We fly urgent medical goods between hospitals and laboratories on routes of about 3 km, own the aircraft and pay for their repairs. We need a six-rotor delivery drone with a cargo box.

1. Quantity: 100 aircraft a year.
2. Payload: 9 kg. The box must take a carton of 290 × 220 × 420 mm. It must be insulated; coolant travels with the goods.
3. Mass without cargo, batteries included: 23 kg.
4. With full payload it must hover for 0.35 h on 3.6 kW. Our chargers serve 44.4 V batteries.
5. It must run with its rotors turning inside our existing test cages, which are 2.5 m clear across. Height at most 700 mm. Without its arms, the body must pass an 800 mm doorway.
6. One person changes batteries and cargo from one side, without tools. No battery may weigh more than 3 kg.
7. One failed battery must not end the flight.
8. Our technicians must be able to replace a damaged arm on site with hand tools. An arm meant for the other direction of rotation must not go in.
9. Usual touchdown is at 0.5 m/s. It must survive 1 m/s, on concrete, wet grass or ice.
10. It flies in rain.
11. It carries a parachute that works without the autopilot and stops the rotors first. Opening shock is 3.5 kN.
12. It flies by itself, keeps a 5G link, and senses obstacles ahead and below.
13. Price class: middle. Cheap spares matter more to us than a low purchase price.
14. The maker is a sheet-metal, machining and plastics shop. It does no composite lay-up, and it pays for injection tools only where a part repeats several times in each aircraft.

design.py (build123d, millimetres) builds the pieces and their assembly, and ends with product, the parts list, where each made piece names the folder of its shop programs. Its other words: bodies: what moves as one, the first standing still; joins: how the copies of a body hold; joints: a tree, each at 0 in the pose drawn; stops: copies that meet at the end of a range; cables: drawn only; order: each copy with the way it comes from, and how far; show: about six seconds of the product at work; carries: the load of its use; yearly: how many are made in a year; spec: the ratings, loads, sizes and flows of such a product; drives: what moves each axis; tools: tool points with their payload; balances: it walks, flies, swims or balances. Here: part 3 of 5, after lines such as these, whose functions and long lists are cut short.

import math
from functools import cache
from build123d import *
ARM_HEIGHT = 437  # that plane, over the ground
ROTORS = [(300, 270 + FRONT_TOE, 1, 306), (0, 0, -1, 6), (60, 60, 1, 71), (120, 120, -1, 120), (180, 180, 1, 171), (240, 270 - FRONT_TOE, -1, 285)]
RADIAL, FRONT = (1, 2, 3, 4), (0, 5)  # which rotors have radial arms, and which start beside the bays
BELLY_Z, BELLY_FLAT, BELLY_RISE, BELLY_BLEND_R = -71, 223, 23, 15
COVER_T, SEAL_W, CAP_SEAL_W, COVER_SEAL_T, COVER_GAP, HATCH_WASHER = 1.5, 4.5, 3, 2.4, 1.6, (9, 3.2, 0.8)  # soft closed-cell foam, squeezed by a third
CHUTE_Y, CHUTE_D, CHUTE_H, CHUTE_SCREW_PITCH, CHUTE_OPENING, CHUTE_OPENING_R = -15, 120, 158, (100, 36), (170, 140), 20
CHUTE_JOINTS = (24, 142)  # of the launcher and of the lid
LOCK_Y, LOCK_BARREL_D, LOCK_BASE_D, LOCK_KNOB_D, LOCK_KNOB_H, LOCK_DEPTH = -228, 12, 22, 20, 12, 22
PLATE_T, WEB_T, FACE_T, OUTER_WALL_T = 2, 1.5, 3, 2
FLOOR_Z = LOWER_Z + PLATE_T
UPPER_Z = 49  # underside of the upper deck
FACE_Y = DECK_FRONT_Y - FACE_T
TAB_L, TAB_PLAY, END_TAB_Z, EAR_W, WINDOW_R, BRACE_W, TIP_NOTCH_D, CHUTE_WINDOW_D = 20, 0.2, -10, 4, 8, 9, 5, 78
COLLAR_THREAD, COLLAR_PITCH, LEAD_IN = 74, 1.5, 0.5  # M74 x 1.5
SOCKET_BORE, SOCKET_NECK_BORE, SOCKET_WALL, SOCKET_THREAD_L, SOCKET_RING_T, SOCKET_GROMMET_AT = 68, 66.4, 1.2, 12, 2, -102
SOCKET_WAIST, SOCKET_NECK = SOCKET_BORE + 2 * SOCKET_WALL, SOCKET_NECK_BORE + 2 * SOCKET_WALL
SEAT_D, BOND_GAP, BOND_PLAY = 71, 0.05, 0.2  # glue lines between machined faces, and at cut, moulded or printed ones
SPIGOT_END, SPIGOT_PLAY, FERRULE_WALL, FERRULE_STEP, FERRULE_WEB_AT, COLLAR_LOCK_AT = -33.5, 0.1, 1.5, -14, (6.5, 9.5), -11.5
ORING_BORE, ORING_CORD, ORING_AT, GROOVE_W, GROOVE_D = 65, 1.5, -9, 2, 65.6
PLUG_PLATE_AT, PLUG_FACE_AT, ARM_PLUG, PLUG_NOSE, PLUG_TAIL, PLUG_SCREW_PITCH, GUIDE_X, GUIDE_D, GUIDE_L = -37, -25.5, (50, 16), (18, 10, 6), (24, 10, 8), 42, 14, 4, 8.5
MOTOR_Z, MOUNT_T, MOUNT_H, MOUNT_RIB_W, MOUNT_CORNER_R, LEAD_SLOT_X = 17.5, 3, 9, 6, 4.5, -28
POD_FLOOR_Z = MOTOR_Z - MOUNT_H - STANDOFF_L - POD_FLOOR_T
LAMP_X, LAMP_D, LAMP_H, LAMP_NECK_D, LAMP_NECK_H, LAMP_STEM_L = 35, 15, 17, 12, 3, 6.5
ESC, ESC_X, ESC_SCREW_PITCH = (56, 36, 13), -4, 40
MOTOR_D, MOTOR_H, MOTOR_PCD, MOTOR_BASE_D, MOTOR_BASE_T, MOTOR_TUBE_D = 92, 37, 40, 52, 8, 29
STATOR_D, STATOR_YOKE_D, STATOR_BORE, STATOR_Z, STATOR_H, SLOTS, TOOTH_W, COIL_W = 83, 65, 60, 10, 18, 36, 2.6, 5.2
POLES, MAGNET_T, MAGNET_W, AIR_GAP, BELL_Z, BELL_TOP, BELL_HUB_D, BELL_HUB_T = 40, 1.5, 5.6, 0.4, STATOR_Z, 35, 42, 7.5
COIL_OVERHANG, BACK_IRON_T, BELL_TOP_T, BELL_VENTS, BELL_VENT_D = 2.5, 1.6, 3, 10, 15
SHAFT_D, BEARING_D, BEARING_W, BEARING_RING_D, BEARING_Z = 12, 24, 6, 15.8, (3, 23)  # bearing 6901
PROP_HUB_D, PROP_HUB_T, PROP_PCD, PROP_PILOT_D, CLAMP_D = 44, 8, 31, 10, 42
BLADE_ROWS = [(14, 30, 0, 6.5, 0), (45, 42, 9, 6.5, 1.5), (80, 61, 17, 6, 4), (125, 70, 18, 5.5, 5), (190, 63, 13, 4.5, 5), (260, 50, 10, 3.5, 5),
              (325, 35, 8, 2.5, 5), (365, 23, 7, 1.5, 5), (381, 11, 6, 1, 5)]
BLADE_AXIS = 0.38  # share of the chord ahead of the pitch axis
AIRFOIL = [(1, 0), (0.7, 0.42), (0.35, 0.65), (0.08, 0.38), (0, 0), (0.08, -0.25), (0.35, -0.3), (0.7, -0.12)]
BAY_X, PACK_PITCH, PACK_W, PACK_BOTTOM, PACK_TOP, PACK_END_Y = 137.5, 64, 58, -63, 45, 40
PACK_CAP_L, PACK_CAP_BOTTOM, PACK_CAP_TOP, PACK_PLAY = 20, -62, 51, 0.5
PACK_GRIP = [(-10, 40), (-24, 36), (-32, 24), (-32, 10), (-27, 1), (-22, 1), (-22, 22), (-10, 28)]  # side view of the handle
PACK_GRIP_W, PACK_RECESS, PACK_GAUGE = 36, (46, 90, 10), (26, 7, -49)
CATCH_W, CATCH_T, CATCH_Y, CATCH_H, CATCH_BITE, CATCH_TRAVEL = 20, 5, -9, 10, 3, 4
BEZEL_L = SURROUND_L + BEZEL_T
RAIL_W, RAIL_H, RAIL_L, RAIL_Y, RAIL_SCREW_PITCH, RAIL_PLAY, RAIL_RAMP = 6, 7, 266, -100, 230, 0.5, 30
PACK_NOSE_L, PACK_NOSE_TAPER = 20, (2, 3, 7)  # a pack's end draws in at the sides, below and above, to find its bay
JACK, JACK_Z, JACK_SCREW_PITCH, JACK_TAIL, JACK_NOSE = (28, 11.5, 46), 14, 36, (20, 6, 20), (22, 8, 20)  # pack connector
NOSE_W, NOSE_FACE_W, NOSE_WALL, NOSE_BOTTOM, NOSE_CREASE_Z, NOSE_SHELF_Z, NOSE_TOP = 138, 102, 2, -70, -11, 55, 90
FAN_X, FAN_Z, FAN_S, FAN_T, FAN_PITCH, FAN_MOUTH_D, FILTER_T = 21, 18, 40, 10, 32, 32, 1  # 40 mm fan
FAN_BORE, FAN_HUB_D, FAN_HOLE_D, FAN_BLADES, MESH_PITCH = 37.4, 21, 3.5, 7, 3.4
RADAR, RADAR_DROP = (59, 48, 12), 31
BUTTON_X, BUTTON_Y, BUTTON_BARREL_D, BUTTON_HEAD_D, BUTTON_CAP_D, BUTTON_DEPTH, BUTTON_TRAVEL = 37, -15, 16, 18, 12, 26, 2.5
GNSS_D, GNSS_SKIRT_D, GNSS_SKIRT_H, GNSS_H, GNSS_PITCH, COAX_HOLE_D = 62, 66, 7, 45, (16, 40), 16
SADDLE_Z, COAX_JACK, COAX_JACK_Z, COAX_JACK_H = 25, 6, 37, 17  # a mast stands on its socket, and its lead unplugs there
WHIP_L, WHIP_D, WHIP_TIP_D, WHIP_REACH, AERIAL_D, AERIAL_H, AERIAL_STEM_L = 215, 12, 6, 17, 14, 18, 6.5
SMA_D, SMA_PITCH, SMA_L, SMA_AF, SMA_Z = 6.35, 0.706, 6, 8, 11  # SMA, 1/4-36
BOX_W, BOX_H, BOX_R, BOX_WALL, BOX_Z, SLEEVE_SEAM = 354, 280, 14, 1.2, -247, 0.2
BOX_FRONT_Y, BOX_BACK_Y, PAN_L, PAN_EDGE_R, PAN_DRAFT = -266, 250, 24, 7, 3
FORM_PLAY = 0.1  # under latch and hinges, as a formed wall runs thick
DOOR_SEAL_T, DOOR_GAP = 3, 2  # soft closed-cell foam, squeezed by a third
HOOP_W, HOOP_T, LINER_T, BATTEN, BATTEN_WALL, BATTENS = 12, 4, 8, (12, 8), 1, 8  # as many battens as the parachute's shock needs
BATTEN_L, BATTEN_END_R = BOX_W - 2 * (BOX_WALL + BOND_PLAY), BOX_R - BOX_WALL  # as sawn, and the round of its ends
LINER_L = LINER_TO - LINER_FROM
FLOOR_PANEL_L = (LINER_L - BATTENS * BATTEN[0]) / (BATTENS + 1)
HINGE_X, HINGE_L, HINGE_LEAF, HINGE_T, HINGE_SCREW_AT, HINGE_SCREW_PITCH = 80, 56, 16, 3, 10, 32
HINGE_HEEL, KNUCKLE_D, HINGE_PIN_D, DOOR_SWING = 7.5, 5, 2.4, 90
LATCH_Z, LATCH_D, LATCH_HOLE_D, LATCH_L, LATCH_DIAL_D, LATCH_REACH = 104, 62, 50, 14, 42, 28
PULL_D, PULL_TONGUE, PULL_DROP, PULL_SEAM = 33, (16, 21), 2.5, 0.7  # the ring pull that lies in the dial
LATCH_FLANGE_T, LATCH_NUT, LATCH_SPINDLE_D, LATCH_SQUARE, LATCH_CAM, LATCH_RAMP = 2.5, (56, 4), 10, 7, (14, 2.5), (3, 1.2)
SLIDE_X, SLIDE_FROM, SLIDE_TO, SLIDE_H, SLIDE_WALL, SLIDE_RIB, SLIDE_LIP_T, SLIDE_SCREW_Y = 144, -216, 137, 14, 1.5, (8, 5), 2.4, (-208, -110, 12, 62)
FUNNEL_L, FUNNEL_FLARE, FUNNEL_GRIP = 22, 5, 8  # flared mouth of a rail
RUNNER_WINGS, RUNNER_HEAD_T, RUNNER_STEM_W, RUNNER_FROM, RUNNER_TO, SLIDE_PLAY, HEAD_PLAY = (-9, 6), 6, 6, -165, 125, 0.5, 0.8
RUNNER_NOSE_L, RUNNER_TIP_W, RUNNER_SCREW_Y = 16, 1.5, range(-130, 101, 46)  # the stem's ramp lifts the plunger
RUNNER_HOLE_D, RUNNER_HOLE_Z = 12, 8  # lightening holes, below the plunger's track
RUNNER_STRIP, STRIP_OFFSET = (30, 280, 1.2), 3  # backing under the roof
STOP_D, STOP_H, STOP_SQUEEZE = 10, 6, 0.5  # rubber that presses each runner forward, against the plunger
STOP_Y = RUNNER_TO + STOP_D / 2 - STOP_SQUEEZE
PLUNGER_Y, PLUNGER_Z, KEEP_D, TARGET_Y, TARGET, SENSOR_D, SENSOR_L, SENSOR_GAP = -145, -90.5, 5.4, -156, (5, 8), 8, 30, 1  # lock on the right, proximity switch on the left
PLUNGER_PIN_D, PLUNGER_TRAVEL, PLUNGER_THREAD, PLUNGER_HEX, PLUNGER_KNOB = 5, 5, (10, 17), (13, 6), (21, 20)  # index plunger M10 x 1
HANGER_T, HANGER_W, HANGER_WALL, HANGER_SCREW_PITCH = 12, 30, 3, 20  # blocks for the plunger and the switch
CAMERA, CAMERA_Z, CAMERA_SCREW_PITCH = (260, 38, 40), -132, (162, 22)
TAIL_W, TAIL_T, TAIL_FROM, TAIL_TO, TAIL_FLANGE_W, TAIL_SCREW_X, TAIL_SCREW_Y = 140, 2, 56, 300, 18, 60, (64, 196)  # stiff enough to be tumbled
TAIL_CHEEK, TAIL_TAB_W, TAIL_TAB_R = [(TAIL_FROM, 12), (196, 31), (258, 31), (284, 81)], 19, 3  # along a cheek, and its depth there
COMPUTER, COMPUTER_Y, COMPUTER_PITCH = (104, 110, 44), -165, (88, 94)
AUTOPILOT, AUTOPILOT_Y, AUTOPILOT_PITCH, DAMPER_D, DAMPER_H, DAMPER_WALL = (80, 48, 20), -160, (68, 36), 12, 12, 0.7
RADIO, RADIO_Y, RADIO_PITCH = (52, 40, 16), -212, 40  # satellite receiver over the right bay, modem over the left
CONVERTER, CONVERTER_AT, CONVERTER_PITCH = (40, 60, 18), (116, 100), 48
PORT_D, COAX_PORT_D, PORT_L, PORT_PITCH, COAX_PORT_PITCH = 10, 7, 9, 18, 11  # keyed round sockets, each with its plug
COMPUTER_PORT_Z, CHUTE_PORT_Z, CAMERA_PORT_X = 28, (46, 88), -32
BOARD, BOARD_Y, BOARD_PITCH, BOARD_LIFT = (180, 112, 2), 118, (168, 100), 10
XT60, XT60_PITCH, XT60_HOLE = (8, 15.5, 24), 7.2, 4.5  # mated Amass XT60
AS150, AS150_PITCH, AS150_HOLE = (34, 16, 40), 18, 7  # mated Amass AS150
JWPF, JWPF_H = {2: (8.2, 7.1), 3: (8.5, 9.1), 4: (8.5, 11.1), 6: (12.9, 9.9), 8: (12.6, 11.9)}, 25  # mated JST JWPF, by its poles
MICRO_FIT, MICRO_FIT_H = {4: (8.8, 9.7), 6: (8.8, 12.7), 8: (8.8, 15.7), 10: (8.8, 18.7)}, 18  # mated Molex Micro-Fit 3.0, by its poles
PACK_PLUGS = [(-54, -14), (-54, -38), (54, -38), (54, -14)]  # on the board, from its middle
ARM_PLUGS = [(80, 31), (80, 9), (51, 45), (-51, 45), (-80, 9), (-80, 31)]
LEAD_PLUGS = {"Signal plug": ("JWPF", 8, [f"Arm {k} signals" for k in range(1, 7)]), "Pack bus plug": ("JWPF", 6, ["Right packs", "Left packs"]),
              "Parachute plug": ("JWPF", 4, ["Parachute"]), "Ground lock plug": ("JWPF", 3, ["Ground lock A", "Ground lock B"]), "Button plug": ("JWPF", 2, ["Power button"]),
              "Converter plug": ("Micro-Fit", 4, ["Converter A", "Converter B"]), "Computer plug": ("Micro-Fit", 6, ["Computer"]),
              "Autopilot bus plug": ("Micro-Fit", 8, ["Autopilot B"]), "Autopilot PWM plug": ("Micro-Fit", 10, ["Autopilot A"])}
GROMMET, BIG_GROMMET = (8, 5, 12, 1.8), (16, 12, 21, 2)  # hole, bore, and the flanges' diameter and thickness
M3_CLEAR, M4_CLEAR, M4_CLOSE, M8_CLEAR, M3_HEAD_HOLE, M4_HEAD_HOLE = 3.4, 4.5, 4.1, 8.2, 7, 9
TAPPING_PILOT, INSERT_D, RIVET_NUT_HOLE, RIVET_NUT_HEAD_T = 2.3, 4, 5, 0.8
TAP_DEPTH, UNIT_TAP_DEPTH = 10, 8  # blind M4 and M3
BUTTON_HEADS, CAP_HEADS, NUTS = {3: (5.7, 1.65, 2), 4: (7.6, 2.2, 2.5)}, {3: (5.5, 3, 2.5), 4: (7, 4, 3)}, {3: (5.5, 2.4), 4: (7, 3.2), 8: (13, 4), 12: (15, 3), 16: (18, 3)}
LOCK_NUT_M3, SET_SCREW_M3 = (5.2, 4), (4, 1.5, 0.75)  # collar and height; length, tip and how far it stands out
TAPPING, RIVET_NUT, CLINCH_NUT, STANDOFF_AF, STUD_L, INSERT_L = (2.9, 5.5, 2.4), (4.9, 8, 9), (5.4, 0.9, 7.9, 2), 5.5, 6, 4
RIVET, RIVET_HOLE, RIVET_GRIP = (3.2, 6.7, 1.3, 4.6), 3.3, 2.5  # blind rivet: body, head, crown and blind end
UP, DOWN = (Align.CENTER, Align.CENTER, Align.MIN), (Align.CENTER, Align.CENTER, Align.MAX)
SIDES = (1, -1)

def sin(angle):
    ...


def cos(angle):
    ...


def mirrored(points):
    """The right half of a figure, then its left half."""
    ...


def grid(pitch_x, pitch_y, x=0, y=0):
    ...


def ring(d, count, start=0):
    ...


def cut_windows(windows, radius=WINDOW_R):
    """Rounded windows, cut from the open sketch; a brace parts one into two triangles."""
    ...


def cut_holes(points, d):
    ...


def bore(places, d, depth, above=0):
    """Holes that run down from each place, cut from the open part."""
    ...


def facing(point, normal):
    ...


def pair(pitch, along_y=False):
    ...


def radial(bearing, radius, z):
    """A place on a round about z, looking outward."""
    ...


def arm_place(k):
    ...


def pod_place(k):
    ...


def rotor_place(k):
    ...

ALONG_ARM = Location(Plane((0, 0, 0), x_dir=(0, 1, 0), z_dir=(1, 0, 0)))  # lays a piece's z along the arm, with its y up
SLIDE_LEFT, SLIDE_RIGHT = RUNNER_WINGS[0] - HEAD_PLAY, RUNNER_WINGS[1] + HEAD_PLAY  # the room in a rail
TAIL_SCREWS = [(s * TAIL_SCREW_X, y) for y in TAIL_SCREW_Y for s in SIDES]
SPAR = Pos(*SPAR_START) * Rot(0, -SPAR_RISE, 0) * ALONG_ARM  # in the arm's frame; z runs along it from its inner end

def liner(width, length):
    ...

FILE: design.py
def make_side_liner():
    return liner(BOX_H - 2 * BOX_R, LINER_L)


def make_roof_liner():
    return liner(BOX_W - 2 * BOX_R, LINER_L)


def make_floor_liner():
    return liner(BOX_W - 2 * BOX_R, FLOOR_PANEL_L)


def make_end_liner():
    """For the door and the back; the notch clears the latch."""
    with BuildPart() as panel:
        with BuildSketch():
            RectangleRounded(BOX_W - 2 * BOX_R + 8, BOX_H - 2 * BOX_R + 8, WINDOW_R)
            with Locations((0, LATCH_Z + LATCH_D / 2)):
                SlotCenterToCenter(LATCH_D, LATCH_D, rotation=90, mode=Mode.SUBTRACT)
        extrude(amount=LINER_T)
    return panel.part


def make_batten():
    """Its ends lie in the sleeve's corners, so that the side walls carry the cargo."""
    with BuildPart() as batten:
        with BuildSketch(Plane.XZ), Locations((0, -BATTEN[1] / 2)):
            RectangleRounded(BATTEN_L, BOX_H, BATTEN_END_R, align=(Align.CENTER, Align.MIN))
        extrude(amount=BATTEN[0] / 2, both=True)
        Box(BATTEN_L, *BATTEN, mode=Mode.INTERSECT)
        Box(BATTEN_L, BATTEN[0] - 2 * BATTEN_WALL, BATTEN[1] - 2 * BATTEN_WALL, mode=Mode.SUBTRACT)
    return batten.part


SLIDE_THROAT, SLIDE_LIP_Z = RUNNER_STEM_W / 2 + SLIDE_PLAY, SLIDE_LIP_T - SLIDE_H
SLIDE_SECTION = [(SLIDE_THROAT, -SLIDE_H), (SLIDE_RIGHT + SLIDE_WALL, -SLIDE_H), (SLIDE_RIGHT + SLIDE_WALL, 0), (SLIDE_LEFT - SLIDE_WALL, 0), (SLIDE_LEFT - SLIDE_WALL, -SLIDE_H),
                 (-SLIDE_THROAT, -SLIDE_H), (-SLIDE_THROAT, SLIDE_LIP_Z), (SLIDE_LEFT, SLIDE_LIP_Z), (SLIDE_LEFT, -SLIDE_WALL),
                 *mirrored([(-SLIDE_RIB[0] / 2, -SLIDE_WALL), (-SLIDE_RIB[0] / 2, -SLIDE_RIB[1])]), (SLIDE_RIGHT, -SLIDE_WALL), (SLIDE_RIGHT, SLIDE_LIP_Z), (SLIDE_THROAT, SLIDE_LIP_Z)]
SLIDE_TAPS = [Pos(0, y) for y in (*SLIDE_SCREW_Y, STOP_Y)]
BOX_TOP = BOX_Z + BOX_H / 2
RUNNER_NECK = BELLY_Z + SLIDE_LIP_Z + 0.1 - BOX_TOP
RUNNER_H = RUNNER_NECK + RUNNER_HEAD_T
RUNNER_SECTION = [(RUNNER_STEM_W / 2, 0), (RUNNER_STEM_W / 2, RUNNER_NECK), (RUNNER_WINGS[1], RUNNER_NECK), (RUNNER_WINGS[1], RUNNER_H),
                  (RUNNER_WINGS[0], RUNNER_H), (RUNNER_WINGS[0], RUNNER_NECK), (-RUNNER_STEM_W / 2, RUNNER_NECK), (-RUNNER_STEM_W / 2, 0)]
# the nose's slopes, each from the tip back to the full section: the stem's ramp, then the two wings
RUNNER_SLOPES = [((tip, RUNNER_TO), (heel, RUNNER_TO - RUNNER_NOSE_L)) for tip, heel in
                 ((RUNNER_TIP_W - RUNNER_STEM_W / 2, RUNNER_STEM_W / 2), (RUNNER_STEM_W / 2, RUNNER_WINGS[1]), (-RUNNER_STEM_W / 2, RUNNER_WINGS[0]))]
RUNNER_KEEP, RUNNER_TARGET = (facing((RUNNER_STEM_W / 2, y, PLUNGER_Z - BOX_TOP), (1, 0, 0)) for y in (PLUNGER_Y - (KEEP_D - PLUNGER_PIN_D) / 2 + BOND_GAP, TARGET_Y))
RUNNER_HOLES = [facing((RUNNER_STEM_W / 2, y + k * RUNNER_SCREW_Y.step / 3, RUNNER_HOLE_Z), (1, 0, 0)) for y in RUNNER_SCREW_Y[:-1] for k in (0.9, 2.1)]
HANGER_DROP = BELLY_Z - PLUNGER_Z
HANGER_TAPS = [facing((x, HANGER_DROP, HANGER_T / 2), (0, 1, 0)) for x, _ in pair(HANGER_SCREW_PITCH)]


def make_box_rail():
    """The rib in its roof takes the screws, and keeps the runner down."""
    with BuildPart() as rail:
        with BuildSketch(Plane.XZ.offset(-SLIDE_TO)):
            Polygon(*SLIDE_SECTION, align=None)
        extrude(amount=SLIDE_TO - SLIDE_FROM)
        bore(SLIDE_TAPS, 4, SLIDE_RIB[1] + 1)
    return rail.part


def make_rail_funnel():
    """Grips the front end of a rail, which lies at y = 0."""
    def duct(left, right, low, high, flare, rise, end):
        with BuildPart() as solid:
            for y, spread, top in ((-FUNNEL_L, flare, high + rise), (0, 0, high), (end, 0, high)):
                with BuildSketch(Plane.XZ.offset(-y)):
                    Polygon((left - spread, low - spread), (right + spread, low - spread), (right + spread, top), (left - spread, top), align=None)
            loft(ruled=True)
        return solid.part

    grip = SLIDE_WALL + BOND_PLAY
    with BuildPart() as funnel:
        add(duct(SLIDE_LEFT - grip - SLIDE_WALL, SLIDE_RIGHT + grip + SLIDE_WALL, -SLIDE_H - grip, 0, FUNNEL_FLARE - grip, 0, FUNNEL_GRIP))
        add(duct(SLIDE_LEFT, SLIDE_RIGHT, SLIDE_LIP_Z, -SLIDE_RIB[1], FUNNEL_FLARE, SLIDE_RIB[1] - SLIDE_WALL, FUNNEL_GRIP), mode=Mode.SUBTRACT)
        add(duct(-SLIDE_THROAT, SLIDE_THROAT, -2 * SLIDE_H, -SLIDE_RIB[1] - 1, FUNNEL_FLARE, 0, FUNNEL_GRIP), mode=Mode.SUBTRACT)
        with Locations((SLIDE_LEFT - grip, 0, 0)):
            Box(SLIDE_RIGHT - SLIDE_LEFT + 2 * grip, FUNNEL_GRIP, SLIDE_H + BOND_PLAY, align=(Align.MIN, Align.MIN, Align.MAX), mode=Mode.SUBTRACT)
    return funnel.part


def make_box_runner():
    with BuildPart() as runner:
        with BuildSketch(Plane.XZ.offset(-RUNNER_TO)):
            Polygon(*RUNNER_SECTION, align=None)
        extrude(amount=RUNNER_TO - RUNNER_FROM)
        for (tip, heel), height in zip(RUNNER_SLOPES, (RUNNER_NECK, RUNNER_H, RUNNER_H)):
            with BuildSketch():
                Polygon(tip, heel, (heel[0], tip[1]), align=None)
            extrude(amount=height, dir=(0, 0, 1), mode=Mode.SUBTRACT)
        bore([Pos(0, y) * Rot(180, 0, 0) for y in RUNNER_SCREW_Y], TAPPING_PILOT, 13)
        bore(RUNNER_HOLES, RUNNER_HOLE_D, RUNNER_STEM_W)
        bore([RUNNER_KEEP], KEEP_D, RUNNER_STEM_W)
        bore([RUNNER_TARGET], TARGET[0], RUNNER_STEM_W)
    return runner.part


def make_runner_strip():
    """Reaches out to the box's corner."""
    with BuildPart() as strip:
        with BuildSketch():
            with Locations((STRIP_OFFSET, (RUNNER_SCREW_Y[0] + RUNNER_SCREW_Y[-1]) / 2)):
                RectangleRounded(*RUNNER_STRIP[:2], 5)
            cut_holes([(0, y) for y in RUNNER_SCREW_Y], M3_CLEAR)
        extrude(amount=RUNNER_STRIP[2])
    return strip.part


def hanger(thread_d):
    """Hangs under the belly beside a rail; its thread lies along z."""
    radius = thread_d / 2 + HANGER_WALL
    with BuildPart() as block:
        with BuildSketch():
            Polygon(*mirrored([(radius, 0), (HANGER_W / 2, HANGER_DROP - TAP_DEPTH), (HANGER_W / 2, HANGER_DROP)]), align=None)
            Circle(radius)
            cut_holes([(0, 0)], thread_d)
        extrude(amount=HANGER_T)
        bore(HANGER_TAPS, 4, UNIT_TAP_DEPTH)
    return block.part


def make_plunger_block():
    return hanger(PLUNGER_THREAD[0])


def make_switch_block():
    return hanger(SENSOR_D)


TAIL_BEND = 2 * TAIL_T  # outer radius
CAMERA_SCREWS = grid(*CAMERA_SCREW_PITCH)


def tail_top():
    """The camera bracket's top, as far as its bends: two flanges, and a braced bridge behind the hull."""
    half, inner = TAIL_W / 2 - TAIL_BEND, TAIL_W / 2 - TAIL_FLANGE_W
    with BuildSketch() as top:
        with Locations((0, TAIL_FROM)):
            Rectangle(2 * half, TAIL_TO - TAIL_BEND - TAIL_FROM, align=(Align.CENTER, Align.MIN))
        cut_windows([(-inner, inner, 0, TAIL_SCREW_Y[1] + TAIL_FLANGE_W), (-inner, inner, TAIL_SCREW_Y[1] + TAIL_FLANGE_W + BRACE_W, TAIL_TO - TAIL_BEND - BRACE_W, 1)])
    return top.sketch


def tail_cheek():
    """Side view of a cheek between its bends: along the aircraft, and down."""
    end, depth = TAIL_TO - TAIL_BEND, TAIL_CHEEK[-1][1]
    with BuildSketch() as cheek:
        Polygon((end, -TAIL_BEND), (TAIL_FROM, -TAIL_BEND), *((y, -drop) for y, drop in TAIL_CHEEK), (end, -depth), align=None)
        fillet(cheek.vertices().filter_by(lambda v: TAIL_FROM < v.X < end), WINDOW_R)
    return cheek.sketch


def make_camera_bracket():
    """A channel under the tail. Its cheeks reach down behind the box, and their ends are bent out for the camera."""
    half, end, depth = TAIL_W / 2, TAIL_TO - TAIL_BEND, TAIL_CHEEK[-1][1]

    def bend(x, y, turn):
        with Locations((x, y)):
            Circle(TAIL_BEND)
            Circle(TAIL_T, mode=Mode.SUBTRACT)
            Rectangle(TAIL_BEND, TAIL_BEND, rotation=turn, align=Align.MIN, mode=Mode.INTERSECT)

    with BuildPart() as bracket:
        with BuildSketch(Plane.XZ.offset(-end)):
            bend(half - TAIL_BEND, -TAIL_BEND, 0)
        extrude(amount=end - TAIL_FROM)
        extrude(Plane.YZ.offset(half - TAIL_T) * tail_cheek(), TAIL_T, dir=(1, 0, 0))
        with BuildSketch(Plane.XY.offset(-depth)):
            bend(half + TAIL_T, end, 90)
            with Locations((half + TAIL_T, TAIL_TO)):
                Rectangle(TAIL_TAB_W - TAIL_T, TAIL_T, align=(Align.MIN, Align.MAX))
        extrude(amount=CAMERA[2])
        fillet(bracket.edges().filter_by(Axis.Y).group_by(Axis.X)[-1], TAIL_TAB_R)
        mirror(about=Plane.YZ)
        extrude(tail_top(), -TAIL_T)
        bore([Pos(*p) for p in TAIL_SCREWS], CLINCH_NUT[0], TAIL_T)
        bore([facing((x, TAIL_TO, CAMERA_Z - BELLY_Z + z), (0, 1, 0)) for x, z in CAMERA_SCREWS], M4_CLEAR, TAIL_T)
    return bracket.part


def make_power_board():
    with BuildPart() as board:
        with BuildSketch():
            RectangleRounded(*BOARD[:2], 4)
            cut_holes(grid(*BOARD_PITCH), 3.2)
            cut_holes([(x + s * AS150_PITCH / 2, y) for x, y in PACK_PLUGS for s in SIDES], AS150_HOLE)
            cut_holes([(x, y + s * XT60_PITCH / 2) for x, y in ARM_PLUGS for s in SIDES], XT60_HOLE)
        extrude(amount=BOARD[2])
    return board.part


# ---- Bought drive parts ----
MAGNET_R = STATOR_D / 2 + AIR_GAP + MAGNET_T
STATOR_MIDDLE = STATOR_Z + STATOR_H / 2
BEARING_TOP = BEARING_Z[1] + BEARING_W


def make_motor_base():
    """Foot, bearing tube and the spider that carries the stator."""
    with BuildPart() as base:
        Cylinder(MOTOR_BASE_D / 2, MOTOR_BASE_T, align=UP)
        Cylinder(MOTOR_TUBE_D / 2, BEARING_TOP, align=UP)
        with Locations((0, 0, STATOR_MIDDLE)):
            Cylinder(STATOR_BORE / 2, 4)
        bore([Pos(*p, BEARING_TOP) for p in ring((STATOR_BORE + MOTOR_TUBE_D) / 2, 6)], 11, STATOR_H)
        Hole(BEARING_D / 2 - 1.5)
        bore([Pos(0, 0, BEARING_TOP), Pos(0, 0, BEARING_Z[0] + BEARING_W)], BEARING_D, BEARING_W)
        bore([Pos(0, 0, BEARING_Z[0])], BEARING_D, BEARING_Z[0])
        bore([Pos(*p, MOTOR_BASE_T) for p in ring(MOTOR_PCD, 4, 45)], 4, MOTOR_BASE_T)
    return base.part


@cache
def make_stator():
    with BuildPart() as stator:
        with BuildSketch(Plane.XY.offset(STATOR_Z)):
            Circle(STATOR_YOKE_D / 2)
            with PolarLocations(STATOR_YOKE_D / 2 - 1, SLOTS):
                Rectangle((STATOR_D - STATOR_YOKE_D) / 2 + 0.95, TOOTH_W, align=(Align.MIN, Align.CENTER))
            Circle(STATOR_BORE / 2, mode=Mode.SUBTRACT)
        extrude(amount=STATOR_H)
    return stator.part


def make_winding():
    """A coil on each tooth, laced to a ring below."""
    with BuildPart() as winding:
        with BuildSketch(Plane.XY.offset(STATOR_Z - COIL_OVERHANG)):
            with PolarLocations(STATOR_YOKE_D / 2 + 0.5, SLOTS):
                Rectangle((STATOR_D - STATOR_YOKE_D) / 2 - 1.5, COIL_W, align=(Align.MIN, Align.CENTER))
        extrude(amount=STATOR_H + 2 * COIL_OVERHANG)
        with BuildSketch(Plane.XY.offset(STATOR_Z - COIL_OVERHANG)):
            Circle(STATOR_YOKE_D / 2 + 2)
            Circle(STATOR_BORE / 2, mode=Mode.SUBTRACT)
        extrude(amount=COIL_OVERHANG - 0.5)
        add(make_stator(), mode=Mode.SUBTRACT)
    return winding.part


def make_magnet_ring():
    with BuildPart() as magnets:
        with BuildSketch(Plane.XY.offset(STATOR_Z)):
            Circle(MAGNET_R + BACK_IRON_T)
            Circle(MAGNET_R, mode=Mode.SUBTRACT)
            with PolarLocations(MAGNET_R - MAGNET_T, POLES):
                Rectangle(MAGNET_T + 0.1, MAGNET_W, align=(Align.MIN, Align.CENTER))
        extrude(amount=STATOR_H)
    return magnets.part


def make_bell():
    """Bell, hub, shaft and the retainer that takes the thrust."""
    inner, under, collar = MAGNET_R + BACK_IRON_T, BELL_TOP - BELL_TOP_T, BEARING_RING_D / 2 - 0.4
    pilot_top = MOTOR_H + PROP_HUB_T + PLATE_T
    with BuildPart() as bell:
        with BuildSketch(Plane.XZ):
            Polygon((0, 1), (collar, 1), (collar, BEARING_Z[0]), (SHAFT_D / 2, BEARING_Z[0]), (SHAFT_D / 2, BEARING_TOP), (collar, BEARING_TOP), (collar, MOTOR_H - BELL_HUB_T),
                    (BELL_HUB_D / 2, MOTOR_H - BELL_HUB_T), (BELL_HUB_D / 2, under), (inner, under), (inner, BELL_Z), (MOTOR_D / 2, BELL_Z), (MOTOR_D / 2, BELL_TOP - 1.5),
                    (MOTOR_D / 2 - 1.5, BELL_TOP), (BELL_HUB_D / 2, BELL_TOP), (BELL_HUB_D / 2, MOTOR_H), (PROP_PILOT_D / 2, MOTOR_H), (PROP_PILOT_D / 2, pilot_top - LEAD_IN),
                    (PROP_PILOT_D / 2 - LEAD_IN, pilot_top), (0, pilot_top), align=None)
        revolve(axis=Axis.Z)
        bore([Pos(*p, BELL_TOP) for p in ring(STATOR_YOKE_D, BELL_VENTS)], BELL_VENT_D, BELL_TOP_T)
        bore([Pos(*p, MOTOR_H) for p in ring(PROP_PCD, 4, 45)], 4, BELL_HUB_T)
    return bell.part


def sleeve(outer_d, inner_d, length):
    with BuildPart() as tube:
        Cylinder(outer_d / 2, length, align=UP)
        Hole(inner_d / 2)
    return tube.part


def make_bearing_outer():
    return sleeve(BEARING_D, BEARING_RING_D + 0.2, BEARING_W)


def make_bearing_inner():
    return sleeve(BEARING_RING_D, SHAFT_D, BEARING_W)


def make_propeller(spin):
    with BuildPart() as blade:
        for radius, chord, pitch, thickness, rise in BLADE_ROWS:
            points = [(spin * (BLADE_AXIS - u) * chord, v * thickness) for u, v in AIRFOIL]
            with BuildSketch(Plane((radius, 0, PROP_HUB_T / 2 + rise), x_dir=(0, cos(pitch), spin * sin(pitch)), z_dir=(1, 0, 0))):
                with BuildLine():
                    Spline(*points[:5], tangents=((spin, thickness / chord), (0, -1)), tangent_scalars=(1, 0.3))
                    Spline(*points[4:], points[0], tangents=((0, -1), (-spin, 0)), tangent_scalars=(0.3, 1))
                make_face()
        loft()
    with BuildPart() as propeller:
        Cylinder(PROP_HUB_D / 2, PROP_HUB_T, align=UP, rotation=(0, 0, 90))
        with PolarLocations(0, 2):
            add(blade.part)
        bore([Pos(0, 0, 2 * PROP_HUB_T), Pos()], CLAMP_D + 1, PROP_HUB_T)
        Hole(PROP_PILOT_D / 2 + BOND_GAP)
        with PolarLocations(PROP_PCD / 2, 4, 45):
            Hole(M4_CLEAR / 2)
    return propeller.part


def add_ports(places, d=PORT_D):
    """Sockets with their plugs, added to the open unit."""
    with Locations(*places):
        Cylinder(d / 2, 2 * PORT_L)


def port_row(y, z, count, pitch=PORT_PITCH):
    """Along the face at y, from left to right."""
    return [facing(((k - (count - 1) / 2) * pitch, y, z), (0, y, 0)) for k in range(count)]


def flank_ports(size):
    return [facing((s * size[0] / 2, 0, size[2] / 2), (s, 0, 0)) for s in SIDES]


COMPUTER_FRONT_PORTS, COMPUTER_BACK_PORTS = port_row(-COMPUTER[1] / 2, COMPUTER_PORT_Z, 5), port_row(COMPUTER[1] / 2, COMPUTER_PORT_Z, 2)
COMPUTER_TOP_PORT = Pos(-PORT_PITCH, RADIO_Y - COMPUTER_Y, COMPUTER[2])
AUTOPILOT_PORTS = port_row(AUTOPILOT[1] / 2, AUTOPILOT[2] / 2, 3) + flank_ports(AUTOPILOT)
RECEIVER_PORTS, MODEM_PORTS = (port_row(RADIO[1] / 2, RADIO[2] / 2, count, COAX_PORT_PITCH) for count in (2, 4))
CHUTE_PORTS = [radial(270, CHUTE_D / 2, z) for z in CHUTE_PORT_Z]  # for the motors' stop, and for the autopilot
RADAR_PORT, CAMERA_PORT = facing((0, 0, -RADAR[2]), (0, 0, -1)), facing((CAMERA_PORT_X, 0, 0), (0, -1, 0))


def cased_unit(size, taps, fins=0, ports=(), coax_ports=(), radius=3):
    """An electronic unit in its case, with M3 holes underneath and fins along y."""
    with BuildPart() as unit:
        Box(*size, align=UP)
        fillet(unit.edges().filter_by(Axis.Z), radius)
        chamfer(unit.faces().sort_by(Axis.Z)[-1].edges(), 1)
        if fins:
            pitch = (size[0] - 4 * radius) / fins
            with Locations((0, 0, size[2])):
                with GridLocations(pitch, 0, fins, 1):
                    Box(0.6 * pitch, size[1], size[2] / 5, align=DOWN, mode=Mode.SUBTRACT)
        for places, d in ((ports, PORT_D), (coax_ports, COAX_PORT_D)):
            if places:
                add_ports(places, d)
        bore([Pos(*p) * Rot(180, 0, 0) for p in taps], 3, UNIT_TAP_DEPTH)
    return unit.part


def make_controller():
    return cased_unit(ESC, pair(ESC_SCREW_PITCH), 8)


def connector_half(nose):
    """From the plate that carries it. Its guide pin enters the other half's bush before the contacts meet."""
    face = PLUG_FACE_AT - PLUG_PLATE_AT - PLATE_T
    with BuildPart() as half:
        with BuildSketch():
            RectangleRounded(*ARM_PLUG, 3)
        extrude(amount=face)
        Box(*PLUG_TAIL, align=DOWN)
        with Locations((0, 0, face)):
            if nose:
                Box(*PLUG_NOSE, align=UP)
            else:
                Box(*(size + 2 * BOND_PLAY for size in PLUG_NOSE), align=DOWN, mode=Mode.SUBTRACT)
        with Locations((GUIDE_X, 0, face)):
            Cylinder(GUIDE_D / 2, GUIDE_L, align=UP)
        chamfer(half.faces().sort_by(Axis.Z)[-1].edges(), 2 * LEAD_IN)
        with Locations((-GUIDE_X, 0, face)):
            CounterSinkHole(GUIDE_D / 2 + BOND_PLAY, GUIDE_D / 2 + LEAD_IN, GUIDE_L + LEAD_IN, 90)
        bore([Pos(*p) * Rot(180, 0, 0) for p in pair(PLUG_SCREW_PITCH)], 3, STUD_L)
    return half.part


def make_socket_connector():
    return connector_half(nose=False)


def make_arm_connector():
    return connector_half(nose=True)


def make_lamp_holder():
    with BuildPart() as holder:
        Cylinder(LAMP_NECK_D / 2, LAMP_NECK_H, align=DOWN)
        Cylinder(4, LAMP_STEM_L, align=UP)
    return holder.part


def make_lamp_lens():
    with BuildPart() as lens:
        with Locations((0, 0, -LAMP_NECK_H)):
            Cylinder(LAMP_D / 2, LAMP_H, align=DOWN)
        fillet(lens.edges().sort_by(Axis.Z)[0], 2)
    return lens.part


# ---- Bought units of the hull ----
CATCH_LOW = PACK_CAP_TOP + CATCH_BITE - CATCH_H
PACK_L = PACK_END_Y - FACE_Y


def make_pack():
    """From the front bulkhead's face; the cap stops on it."""
    with BuildPart() as pack:
        with BuildSketch(Plane.XZ):
            with Locations((0, (PACK_TOP + PACK_BOTTOM) / 2)):
                RectangleRounded(PACK_W, PACK_TOP - PACK_BOTTOM, 3)
        extrude(amount=PACK_NOSE_L - PACK_L)
        for y, (side, below, above) in ((PACK_L - PACK_NOSE_L, (0, 0, 0)), (PACK_L, PACK_NOSE_TAPER)):
            with BuildSketch(Plane.XZ.offset(-y)):
                with Locations((0, (PACK_TOP - above + PACK_BOTTOM + below) / 2)):
                    RectangleRounded(PACK_W - 2 * side, PACK_TOP - above - PACK_BOTTOM - below, 3)
        loft()
        with BuildSketch(Plane.XZ):
            with Locations((0, (PACK_CAP_TOP + PACK_CAP_BOTTOM) / 2)):
                RectangleRounded(PACK_W, PACK_CAP_TOP - PACK_CAP_BOTTOM, 3.5)
        extrude(amount=PACK_CAP_L)
        fillet(pack.faces().sort_by(Axis.Y)[0].edges(), 2)
        with BuildSketch(Plane.XZ.offset(PACK_CAP_L)):
            with Locations((0, -2.5)):
                RectangleRounded(PACK_RECESS[0], PACK_RECESS[1] - 8, 10)
        extrude(amount=-PACK_RECESS[2], mode=Mode.SUBTRACT)
        with BuildSketch(Plane.YZ) as grip:
            Polygon(*PACK_GRIP, align=None)
            fillet(grip.vertices().filter_by(lambda v: v.X < -PACK_CAP_L - 3 and v.Y > 5), 8)
        extrude(amount=PACK_GRIP_W / 2, both=True)
        with Locations((0, -PACK_CAP_L, PACK_GAUGE[2])):  # window of the charge gauge
            Box(PACK_GAUGE[0], 2, PACK_GAUGE[1], mode=Mode.SUBTRACT)
        for z in (FLOOR_Z, UPPER_Z - RAIL_H - RAIL_PLAY):  # grooves for the rails, flared at the nose
            with BuildSketch(Plane.XY.offset(z)):
                half = RAIL_W / 2 + RAIL_PLAY
                Polygon(*mirrored([(half, RAIL_Y - RAIL_L / 2 - FACE_Y), (half, PACK_L - 2 * PACK_NOSE_L), (half + RAIL_W, PACK_L)]), align=None)
            extrude(amount=RAIL_H, mode=Mode.SUBTRACT)
        with Locations((0, PACK_L, JACK_Z)):
            Box(JACK_NOSE[0] + 0.2, 2 * JACK_NOSE[1], JACK_NOSE[2] + 0.2, mode=Mode.SUBTRACT)
        with Locations((0, CATCH_Y + CATCH_T / 2 + 0.2, CATCH_LOW - CATCH_TRAVEL)):
            Box(CATCH_W + 0.4, PACK_CAP_L, 2 * CATCH_H, align=(Align.CENTER, Align.MAX, Align.MIN), mode=Mode.SUBTRACT)
    return pack.part


def make_pack_catch():
    """Sprung upward; its back is the lead-in, and the thumb presses its tab."""
    back, front, top = CATCH_Y + CATCH_T / 2, CATCH_Y - CATCH_T / 2, CATCH_LOW + CATCH_H
    with BuildPart() as catch:
        with BuildSketch(Plane.YZ):
            Polygon((back, CATCH_LOW), (back, top - CATCH_BITE), (front + 1, top), (front, top), (front, CATCH_LOW + 3), (-BEZEL_L - 4, CATCH_LOW + 3), (-BEZEL_L - 4, CATCH_LOW), align=None)
        extrude(amount=CATCH_W / 2, both=True)
    return catch.part


def make_pack_jack():
    """From the rear bulkhead's face."""
    forward = (Align.CENTER, Align.MAX, Align.CENTER)
    with BuildPart() as jack:
        Box(*JACK, align=forward)
        with Locations((0, -JACK[1], 0)):
            Box(*JACK_NOSE, align=forward)
        chamfer(jack.faces().sort_by(Axis.Y)[0].edges(), 1)
        Box(*JACK_TAIL, align=(Align.CENTER, Align.MIN, Align.CENTER))
        bore([facing((0, 0, s * JACK_SCREW_PITCH / 2), (0, 1, 0)) for s in SIDES], 3, UNIT_TAP_DEPTH)
    return jack.part

def make_parachute():
    with BuildPart() as canister:
        Cylinder(CHUTE_D / 2, CHUTE_H, align=UP)
        fillet(canister.edges().sort_by(Axis.Z)[-1], 5)
        with Locations(*((0, 0, z) for z in CHUTE_JOINTS)):
            Torus(CHUTE_D / 2, 1, mode=Mode.SUBTRACT)
        add_ports(CHUTE_PORTS)
        bore([Pos(*p) * Rot(180, 0, 0) for p in grid(*CHUTE_SCREW_PITCH)], 4, TAP_DEPTH)
    return canister.part


def make_computer():
    return cased_unit(COMPUTER, grid(*COMPUTER_PITCH), 12, [*COMPUTER_FRONT_PORTS, *COMPUTER_BACK_PORTS, COMPUTER_TOP_PORT])


def make_autopilot():
    return cased_unit(AUTOPILOT, grid(*AUTOPILOT_PITCH), 0, AUTOPILOT_PORTS)


def make_receiver():
    return cased_unit(RADIO, pair(RADIO_PITCH), 0, flank_ports(RADIO)[1:], RECEIVER_PORTS)


def make_modem():
    return cased_unit(RADIO, pair(RADIO_PITCH), 0, flank_ports(RADIO)[:1], MODEM_PORTS)


def make_converter():
    return cased_unit(CONVERTER, pair(CONVERTER_PITCH, True), 5)


def make_damper():
    """A hollow ball of soft silicone between a tapped bush and a stud."""
    with BuildPart() as damper:
        with BuildSketch(Plane.XZ):
            with Locations((0, DAMPER_H / 2)):
                Circle(DAMPER_D / 2)
                Circle(DAMPER_D / 2 - DAMPER_WALL, mode=Mode.SUBTRACT)
            with Locations((DAMPER_D / 5, 0)):
                Rectangle(DAMPER_D, DAMPER_H, align=Align.MIN, mode=Mode.INTERSECT)
        revolve(axis=Axis.Z)
        Cylinder(DAMPER_D / 4, STUD_L, align=UP)
        Hole(1.5)
        with Locations((0, 0, DAMPER_H)):
            Cylinder(DAMPER_D / 4, 2, align=DOWN)
            Cylinder(1.5, STUD_L, align=UP)
    return damper.part


def make_power_plug():
    """An XT60 pair, mated; the bevelled side is the key."""
    with BuildPart() as plug:
        Box(*XT60, align=UP)
        chamfer(plug.edges().filter_by(Axis.Z).group_by(Axis.Y)[0], 2.5)
    return plug.part


def make_pack_plug():
    """An AS150 pair, mated; the bevelled end is the key."""
    with BuildPart() as plug:
        Box(*AS150, align=UP)
        chamfer(plug.edges().filter_by(Axis.Z).group_by(Axis.X)[-1], 4)
    return plug.part


def lead_plug_size(name):
    series, poles, _ = LEAD_PLUGS[name]
    return (*JWPF[poles], JWPF_H) if series == "JWPF" else (*MICRO_FIT[poles], MICRO_FIT_H)


def make_lead_plug(name):
    """A header with its plug, mated; the thumb presses its latch."""
    width, length, height = lead_plug_size(name)
    latch, corner_r = (2.5, 2) if LEAD_PLUGS[name][0] == "JWPF" else (1.4, 0.5)
    with BuildPart() as plug:
        with Locations((latch / 2, 0)):
            Box(width - latch, length, height, align=UP)
        fillet(plug.edges().filter_by(Axis.Z), corner_r)
        with Locations((0, 0, height)):
            Box(width, min(length / 2, length - 2 * corner_r), height / 2, align=DOWN)
    return plug.part


def make_coax_jack():
    """A snap-on jack with its plug."""
    with BuildPart() as jack:
        Box(COAX_JACK, COAX_JACK, COAX_JACK, align=UP)
        Cylinder(COAX_JACK / 2 - LEAD_IN, COAX_JACK_H, align=UP)
    return jack.part


def make_fan_frame():
    """From its inlet face down."""
    with BuildPart() as frame:
        with BuildSketch():
            RectangleRounded(FAN_S, FAN_S, 3.5)
            Circle(FAN_BORE / 2, mode=Mode.SUBTRACT)
            cut_holes(grid(FAN_PITCH, FAN_PITCH), FAN_HOLE_D)
        extrude(amount=-FAN_T)
        with BuildSketch(Plane.XY.offset(-FAN_T)):
            Circle(FAN_HUB_D / 2)
            with PolarLocations(0, 3, 30):
                Rectangle(FAN_BORE / 2 + 0.5, 3, align=(Align.MIN, Align.CENTER))
        extrude(amount=2)
    return frame.part


def make_fan_rotor():
    with BuildPart() as rotor:
        with Locations((0, 0, 2.2 - FAN_T)):
            Cylinder(FAN_HUB_D / 2, FAN_T - 3, align=UP)
        with PolarLocations(FAN_HUB_D / 2 - 1.5, FAN_BLADES):
            with Locations(Pos(0, 0, 0.7 - FAN_T / 2) * Rot(40, 0, 0)):
                Box((FAN_BORE - FAN_HUB_D) / 2 + 0.5, 8, 0.8, align=(Align.MIN, Align.CENTER, Align.CENTER))
    return rotor.part


def make_fan_mesh():
    steps = range(-5, 6)
    mesh = [((i + j % 2 / 2) * MESH_PITCH, j * MESH_PITCH * sin(60)) for i in steps for j in steps]
    with BuildPart() as guard:
        with BuildSketch():
            RectangleRounded(FAN_S, FAN_S, 3.5)
            cut_holes(grid(FAN_PITCH, FAN_PITCH), M3_CLEAR)
            cut_holes([p for p in mesh if math.hypot(*p) < (FAN_MOUTH_D - MESH_PITCH) / 2 + 0.6], 0.8 * MESH_PITCH)
        extrude(amount=-FILTER_T)
    return guard.part


def make_radar():
    """Flush with the chin; two antenna arrays stand on its face."""
    with BuildPart() as radar:
        Box(*RADAR, align=DOWN)
        with Locations((0, 0, -NOSE_WALL)):
            Box(RADAR[0] + 8, RADAR[1] + 3, 1.5, align=DOWN)
        with Locations(*((s * RADAR[0] / 4, 4) for s in SIDES)):
            with GridLocations(8.5, 8, 2, 4):
                Box(6.5, 6, 0.5, align=UP)
        add_ports([RADAR_PORT])
    return radar.part


def make_button_body():
    with BuildPart() as body:
        Cylinder(BUTTON_HEAD_D / 2, 2, align=UP)
        chamfer(body.edges().sort_by(Axis.Z)[-1], 0.8)
        Cylinder(BUTTON_BARREL_D / 2, 15, align=DOWN)
        Cylinder(BUTTON_BARREL_D / 2 - 1, BUTTON_DEPTH, align=DOWN)  # the lead's plug
        bore([Pos(0, 0, 2)], BUTTON_CAP_D + 0.2, 2 * BUTTON_TRAVEL)
    return body.part


def make_button_cap():
    with BuildPart() as cap:
        with Locations((0, 0, 2 - BUTTON_TRAVEL)):
            Cylinder(BUTTON_CAP_D / 2, BUTTON_TRAVEL + 3, align=UP)
        fillet(cap.edges().sort_by(Axis.Z)[-1], 1.5)
    return cap.part


def make_lock_switch():
    with BuildPart() as switch:
        Cylinder(LOCK_BASE_D / 2, 4, align=UP)
        chamfer(switch.edges().sort_by(Axis.Z)[-1], 1)
        Cylinder(LOCK_BARREL_D / 2, LOCK_DEPTH, align=DOWN)
        bore([Pos(0, 0, 4)], 6.1, 10)
    return switch.part


def make_lock_knob():
    with BuildPart() as knob:
        with BuildSketch(Plane.XY.offset(LOCK_KNOB_H / 2)):
            Circle(LOCK_KNOB_D / 2)
            with PolarLocations(LOCK_KNOB_D / 2 + 1.5, 6):
                Circle(3, mode=Mode.SUBTRACT)
        extrude(amount=LOCK_KNOB_H / 2)
        Cylinder(3, LOCK_KNOB_H)
    return knob.part


def make_satellite_head():
    with BuildPart() as head:
        Cone(GNSS_D / 2, GNSS_D / 2 - 1.5, GNSS_H, align=UP)
        fillet(head.edges().sort_by(Axis.Z)[-1], 6)
        Cylinder(GNSS_SKIRT_D / 2, GNSS_SKIRT_H, align=UP)
        chamfer(head.edges().filter_by(GeomType.CIRCLE).filter_by(lambda e: e.radius > GNSS_D / 2), 1)
        bore([Pos(*p) * Rot(180, 0, 0) for p in grid(*GNSS_PITCH)], 3, UNIT_TAP_DEPTH)
    return head.part


def make_aerial_base():
    with BuildPart() as base:
        Cylinder(AERIAL_D / 2, AERIAL_H, align=UP)
        fillet(base.edges().sort_by(Axis.Z)[-1], 3)
        Cylinder(4, AERIAL_STEM_L, align=DOWN)
        with Locations(Pos(0, 0, SMA_Z) * Rot(-90, 0, 0)):
            Cylinder(SMA_D / 2, AERIAL_D / 2 + SMA_L, align=UP)
    return base.part


def make_whip_nut():
    with BuildPart() as plug:
        with BuildSketch(Plane.XZ.offset(-1)):
            RegularPolygon(SMA_AF / 2, 6, major_radius=False)
        extrude(amount=-SMA_L)
        bore([Rot(90, 0, 0)], SMA_D, SMA_L)
    return plug.part


def make_whip():
    """Its elbow runs along y from the plug; the rod hangs plumb."""
    with BuildPart() as whip:
        with BuildSketch(Plane.XZ.offset(-WHIP_REACH)) as side:
            Polygon((0, WHIP_D / 2), (WHIP_D / 2, WHIP_D / 2), (WHIP_D / 2, -WHIP_D), (WHIP_TIP_D / 2 + 0.5, -WHIP_L / 2), (WHIP_TIP_D / 2, WHIP_D / 2 - WHIP_L), (0, WHIP_D / 2 - WHIP_L), align=None)
            fillet(side.vertices().filter_by(lambda v: v.X > 1 and (v.Y > 0 or v.Y < 10 - WHIP_L)), 2)
        revolve(axis=Axis((0, WHIP_REACH, 0), (0, 0, 1)))
        with Locations(Pos(0, SMA_L + 1, 0) * Rot(-90, 0, 0)):
            Cylinder(SMA_AF / 2 - 0.2, WHIP_REACH - SMA_L - 1, align=UP)
    return whip.part


CAMERA_EYES = [facing((x, CAMERA[1] / 2, -CAMERA[2] / 2), (0, 0, -1)) for x in (-100, 0, 100)]  # stereo pair and rangefinder


def make_camera():
    with BuildPart() as camera:
        Box(*CAMERA, align=(Align.CENTER, Align.MIN, Align.CENTER))
        fillet(camera.edges(), 5)
        bore(CAMERA_EYES, 20, 3)
        add_ports([CAMERA_PORT])
        bore([facing((x, 0, z), (0, -1, 0)) for x, z in CAMERA_SCREWS], 4, TAP_DEPTH)
    return camera.part


# ---- Bought fittings of the box ----
def make_hinge_leaf(pin):
    """About the pin; the heels of the two leaves meet and hold the door level."""
    lean, pitch = (DOOR_SWING - PAN_DRAFT) / 2, HINGE_L / 4
    with BuildPart() as leaf:
        with BuildSketch(Plane.YZ):
            Polygon((0, 0), (HINGE_HEEL * sin(lean), -HINGE_HEEL * cos(lean)), (HINGE_SCREW_AT - 3.2, 0), (HINGE_LEAF, 0), (HINGE_LEAF, HINGE_T), (DOOR_GAP / 2, HINGE_T), align=None)
        extrude(amount=HINGE_L / 2, both=True)
        for k in range(4):
            with Locations(Pos((k - 1.5) * pitch, 0, 0) * Rot(0, 90, 0)):
                if k % 2:
                    Cylinder(KNUCKLE_D / 2 + 0.1, pitch + 0.1, mode=Mode.SUBTRACT)
                else:
                    Cylinder(KNUCKLE_D / 2, pitch - 0.1)
        Cylinder(HINGE_PIN_D / 2 + (0 if pin else 0.03), HINGE_L, rotation=(0, 90, 0), mode=Mode.ADD if pin else Mode.SUBTRACT)
        bore([Pos(x, HINGE_SCREW_AT, HINGE_T) for x, _ in pair(HINGE_SCREW_PITCH)], M3_CLEAR, HINGE_T)
    return leaf.part


def make_latch_body():
    with BuildPart() as body:
        Cylinder(LATCH_D / 2, LATCH_FLANGE_T, align=UP)
        fillet(body.edges().sort_by(Axis.Z)[-1], 2)
        Cylinder(LATCH_HOLE_D / 2, LATCH_L, align=DOWN)
        bore([Pos(0, 0, LATCH_FLANGE_T)], LATCH_DIAL_D + 0.6, LATCH_L)
        Hole(LATCH_SPINDLE_D / 2 + 0.1)
    return body.part


LATCH_CAM_AT = FORM_PLAY + PAN_L + DOOR_GAP + HOOP_T


def make_latch_handle():
    """Dial with its ring pull and finger well, on a spindle with a square end."""
    with BuildPart() as handle:
        with Locations((0, 0, LATCH_FLANGE_T)):
            Cylinder(LATCH_DIAL_D / 2, LATCH_L, align=DOWN)
        chamfer(handle.edges().sort_by(Axis.Z)[-1], 0.6)
        with BuildSketch(Plane.XY.offset(LATCH_FLANGE_T)) as seam:
            with Locations((0, -PULL_DROP)):
                Circle(PULL_D / 2)
                RectangleRounded(*PULL_TONGUE, 3, align=(Align.CENTER, Align.MIN))
            add(offset(seam.sketch_local, -PULL_SEAM, mode=Mode.PRIVATE), mode=Mode.SUBTRACT)
        extrude(amount=-1.5, mode=Mode.SUBTRACT)
        with BuildSketch(Plane.XY.offset(LATCH_FLANGE_T)) as well:
            with Locations((0, -PULL_DROP)):
                Circle(PULL_D / 2 - 3.5)
            with Locations((0, LATCH_DIAL_D / 2 + 12)):
                Circle(LATCH_DIAL_D / 2 + 8, mode=Mode.SUBTRACT)
            fillet(well.vertices().filter_by(lambda v: v.Y > 1), 2)
        extrude(amount=4 - LATCH_L, mode=Mode.SUBTRACT)
        with Locations((0, 0, LATCH_FLANGE_T - LATCH_L)):
            Cylinder(LATCH_SPINDLE_D / 2, LATCH_CAM_AT + LATCH_FLANGE_T - LATCH_L, align=DOWN)
        with Locations((0, 0, -LATCH_L - 0.1)):
            Cylinder(LATCH_SPINDLE_D / 2 + 2, 1, align=DOWN)
        with Locations((0, 0, -LATCH_CAM_AT)):
            Box(LATCH_SQUARE, LATCH_SQUARE, LATCH_CAM[1], align=DOWN)
    return handle.part


def make_latch_cam():
    """Turns in behind the box's hoop; its ramps draw the door onto the seal."""
    with BuildPart() as cam:
        with BuildSketch(Plane.XY.offset(-LATCH_CAM_AT)):
            with Locations((0, (LATCH_REACH - LATCH_CAM[0] / 2) / 2)):
                SlotOverall(LATCH_REACH + LATCH_CAM[0] / 2, LATCH_CAM[0], rotation=90)
        extrude(amount=-LATCH_CAM[1])
        bearing_face = cam.faces().sort_by(Axis.Z)[-1]
        chamfer(bearing_face.edges(), *LATCH_RAMP, reference=bearing_face)
        Box(LATCH_SQUARE, LATCH_SQUARE, LATCH_CAM_AT + LATCH_CAM[1], align=DOWN, mode=Mode.SUBTRACT)
    return cam.part


def make_latch_nut():
    return sleeve(LATCH_NUT[0], LATCH_HOLE_D, LATCH_NUT[1])


def make_plunger_body():
    with BuildPart() as body:
        Cylinder(PLUNGER_THREAD[0] / 2, PLUNGER_THREAD[1], align=DOWN)
        with BuildSketch():
            RegularPolygon(PLUNGER_HEX[0] / 2, 6, major_radius=False)
        extrude(amount=PLUNGER_HEX[1])
        Hole(PLUNGER_PIN_D / 2 + 0.03)
    return body.part


def make_plunger_pin():
    low, (knob_d, knob_h), tip = PLUNGER_HEX[1] + 0.3, PLUNGER_KNOB, -PLUNGER_THREAD[1] - PLUNGER_TRAVEL
    with BuildPart() as pin:
        with BuildSketch(Plane.XZ):
            Polygon((0, tip), (PLUNGER_PIN_D / 2 - 0.3, tip), (PLUNGER_PIN_D / 2, tip + 0.3), (PLUNGER_PIN_D / 2, low), (0.3 * knob_d, low), (0.3 * knob_d, low + 0.4 * knob_h),
                    (knob_d / 2, low + 0.6 * knob_h), (knob_d / 2, low + 0.8 * knob_h), (0.3 * knob_d, low + knob_h), (0, low + knob_h), align=None)
        revolve(axis=Axis.Z)
    return pin.part


def make_stop_buffer():
    return sleeve(STOP_D, 4 - BOND_PLAY, STOP_H)


def make_box_switch():
    with BuildPart() as switch:
        Cylinder(SENSOR_D / 2, SENSOR_L, align=UP)
    return switch.part


# ---- Standard parts ----
def sink_hexagon(across, top, depth):
    with BuildSketch(Plane.XY.offset(top)) as socket_sketch:
        RegularPolygon(across / 2, 6, major_radius=False)
    extrude(socket_sketch.sketch, -depth, mode=Mode.SUBTRACT)


@cache
def make_button_screw(d, length):
    head_d, head_h, key = BUTTON_HEADS[d]
    with BuildPart() as screw:
        with BuildSketch(Plane.XZ):
            with BuildLine():
                side = Polyline((0.65 * key, head_h), (0, head_h), (0, -length), (d / 2, -length), (d / 2, 0), (head_d / 2, 0), (head_d / 2, 0.25))
                RadiusArc(side @ 0, side @ 1, head_d / 2)
            make_face()
        revolve(axis=Axis.Z)
        sink_hexagon(key, head_h, 0.65 * head_h)
    return screw.part


@cache
def make_cap_screw(d, length):
    head_d, head_h, key = CAP_HEADS[d]
    with BuildPart() as screw:
        Cylinder(head_d / 2, head_h, align=UP)
        Cylinder(d / 2, length, align=DOWN)
        sink_hexagon(key, head_h, head_h / 2)
    return screw.part


@cache
def make_tapping_screw(length):
    d, head_d, head_h = TAPPING
    with BuildPart() as screw:
        with BuildSketch(Plane.XZ):
            Polygon((0, head_h), (0, -length), (0.3, -length), (d / 2, 0.8 * d - length), (d / 2, 0), (head_d / 2, 0), (head_d / 2, head_h - 1), (head_d / 2 - 1, head_h), align=None)
        revolve(axis=Axis.Z)
    return screw.part


@cache
def make_nut(d):
    with BuildPart() as nut:
        with BuildSketch():
            RegularPolygon(NUTS[d][0] / 2, 6, major_radius=False)
            Circle(d / 2, mode=Mode.SUBTRACT)
        extrude(amount=NUTS[d][1])
    return nut.part


def make_standoff(length, stud=0):
    with BuildPart() as standoff:
        with BuildSketch():
            RegularPolygon(STANDOFF_AF / 2, 6, major_radius=False)
        extrude(amount=length)
        bore([Pos(0, 0, length)], 3, STUD_L if stud else length)
        if stud:
            Cylinder(1.5, stud, align=DOWN)
    return standoff.part


def make_rivet_nut():
    body_d, head_d, length = RIVET_NUT
    with BuildPart() as nut:
        Cylinder(head_d / 2, RIVET_NUT_HEAD_T, align=UP)
        Cylinder(body_d / 2, length - RIVET_NUT_HEAD_T, align=DOWN)
        Hole(1.5)
        bore([Pos(0, 0, RIVET_NUT_HEAD_T)], 3.7, length - 3.7)
    return nut.part


def make_clinch_nut():
    shank_d, shank_l, body_d, body_h = CLINCH_NUT
    with BuildPart() as nut:
        Cylinder(body_d / 2, body_h, align=UP)
        Cylinder(shank_d / 2, shank_l, align=DOWN)
        Hole(2)
    return nut.part


def make_insert():
    with BuildPart() as insert:
        Cylinder(INSERT_D / 2, INSERT_L, align=DOWN)
        Hole(1.5)
    return insert.part


def make_pin(d, length):
    with BuildPart() as pin:
        Cylinder(d / 2, length, align=UP)
        chamfer(pin.edges().filter_by(GeomType.CIRCLE), 0.4)
    return pin.part


@cache
def make_lock_nut():
    with BuildPart() as nut:
        add(make_nut(3))
        Cylinder(LOCK_NUT_M3[0] / 2, LOCK_NUT_M3[1], align=UP)
        Hole(1.5)
    return nut.part


def make_set_screw():
    """From the end of its nylon tip."""
    length, tip_d, tip_l = SET_SCREW_M3
    with BuildPart() as screw:
        Cylinder(tip_d / 2, length, align=UP)
        with Locations((0, 0, length)):
            Cylinder(1.5, length - tip_l, align=DOWN)
        sink_hexagon(1.5, length, 1.2)
    return screw.part


def make_hatch_washer():
    return sleeve(*HATCH_WASHER)


def make_o_ring():
    with BuildPart() as seal:
        Torus((ORING_BORE + ORING_CORD) / 2, ORING_CORD / 2)
    return seal.part


def make_grommet(size, panel):
    """The panel lies under z = 0."""
    hole_d, bore_d, flange_d, flange_t = size
    with BuildPart() as grommet:
        with Locations((0, 0, flange_t / 2), (0, 0, -panel - flange_t / 2)):
            Cylinder(flange_d / 2, flange_t)
        Cylinder(hole_d / 2, panel, align=DOWN)
        Hole(bore_d / 2)
    return grommet.part


def make_socket_grommet():
    """As it lies in the round wall of a socket, whose axis is x."""
    hole_d, bore_d, flange_d, flange_t = BIG_GROMMET
    outer, inner = SOCKET_NECK / 2, SOCKET_NECK_BORE / 2
    with BuildPart() as grommet:
        Cylinder(flange_d / 2, outer)
        with BuildSketch(Plane.YZ):
            with Locations((0, -outer)):
                for radius, mode in zip((outer + flange_t, outer, inner, inner - flange_t), 2 * (Mode.ADD, Mode.SUBTRACT)):
                    Circle(radius, mode=mode)
        extrude(amount=flange_d, both=True, mode=Mode.INTERSECT)
        Cylinder(hole_d / 2, SOCKET_WALL + flange_t, align=DOWN)
        Hole(bore_d / 2)
    return grommet.part


def make_blind_rivet():
    d, head_d, crown, bulb_d = RIVET
    with BuildPart() as rivet:
        with BuildSketch(Plane.XZ):
            Polygon((0, crown), (0, -RIVET_GRIP - d), (d / 2, -RIVET_GRIP - d), (bulb_d / 2, -RIVET_GRIP - d / 3), (d / 2, -RIVET_GRIP), (d / 2, 0), (head_d / 2, 0), (head_d / 2, crown / 3),
                    (d / 2, crown), align=None)
        revolve(axis=Axis.Z)
    return rivet.part


# ---- Where each copy stands, in the hull's frame. A screw's z points to its head. ----
HULL = Pos(0, 0, ARM_HEIGHT)
SIX, FLIP, FORWARD = range(6), Rot(180, 0, 0), Rot(90, 0, 0)
ROOTS = [arm_place(k) * ALONG_ARM for k in SIX]
CONNECTORS = [root * Rot(0, 0, 90 - 90 * rotor[2]) for root, rotor in zip(ROOTS, ROTORS)]
SOCKET_CONNECTORS = [place * Pos(0, 0, PLUG_PLATE_AT + PLATE_T) for place in CONNECTORS]
ARM_CONNECTORS = [place * Pos(0, 0, FERRULE_STEP - PLATE_T) * Rot(0, 180, 0) for place in CONNECTORS]
ROOT_PLATES = {spin: [k for k in RADIAL if ROTORS[k][2] == spin] for spin in SIDES}
FLANKS, REAR = RADIAL[::3], RADIAL[1:3]
SPARS = [arm_place(k) * SPAR for k in SIX]
MOTORS = [pod_place(k) * Pos(0, 0, MOTOR_Z) for k in SIX]
HUBS = [rotor_place(k) * Pos(0, 0, MOTOR_H) for k in SIX]
POD_FLOORS = [pod_place(k) * Pos(0, 0, POD_FLOOR_Z) for k in SIX]
NOSE = Pos(0, FACE_Y, 0)
BUTTONS = [NOSE * Pos(s * BUTTON_X, BUTTON_Y, NOSE_SHELF_Z) for s in SIDES]
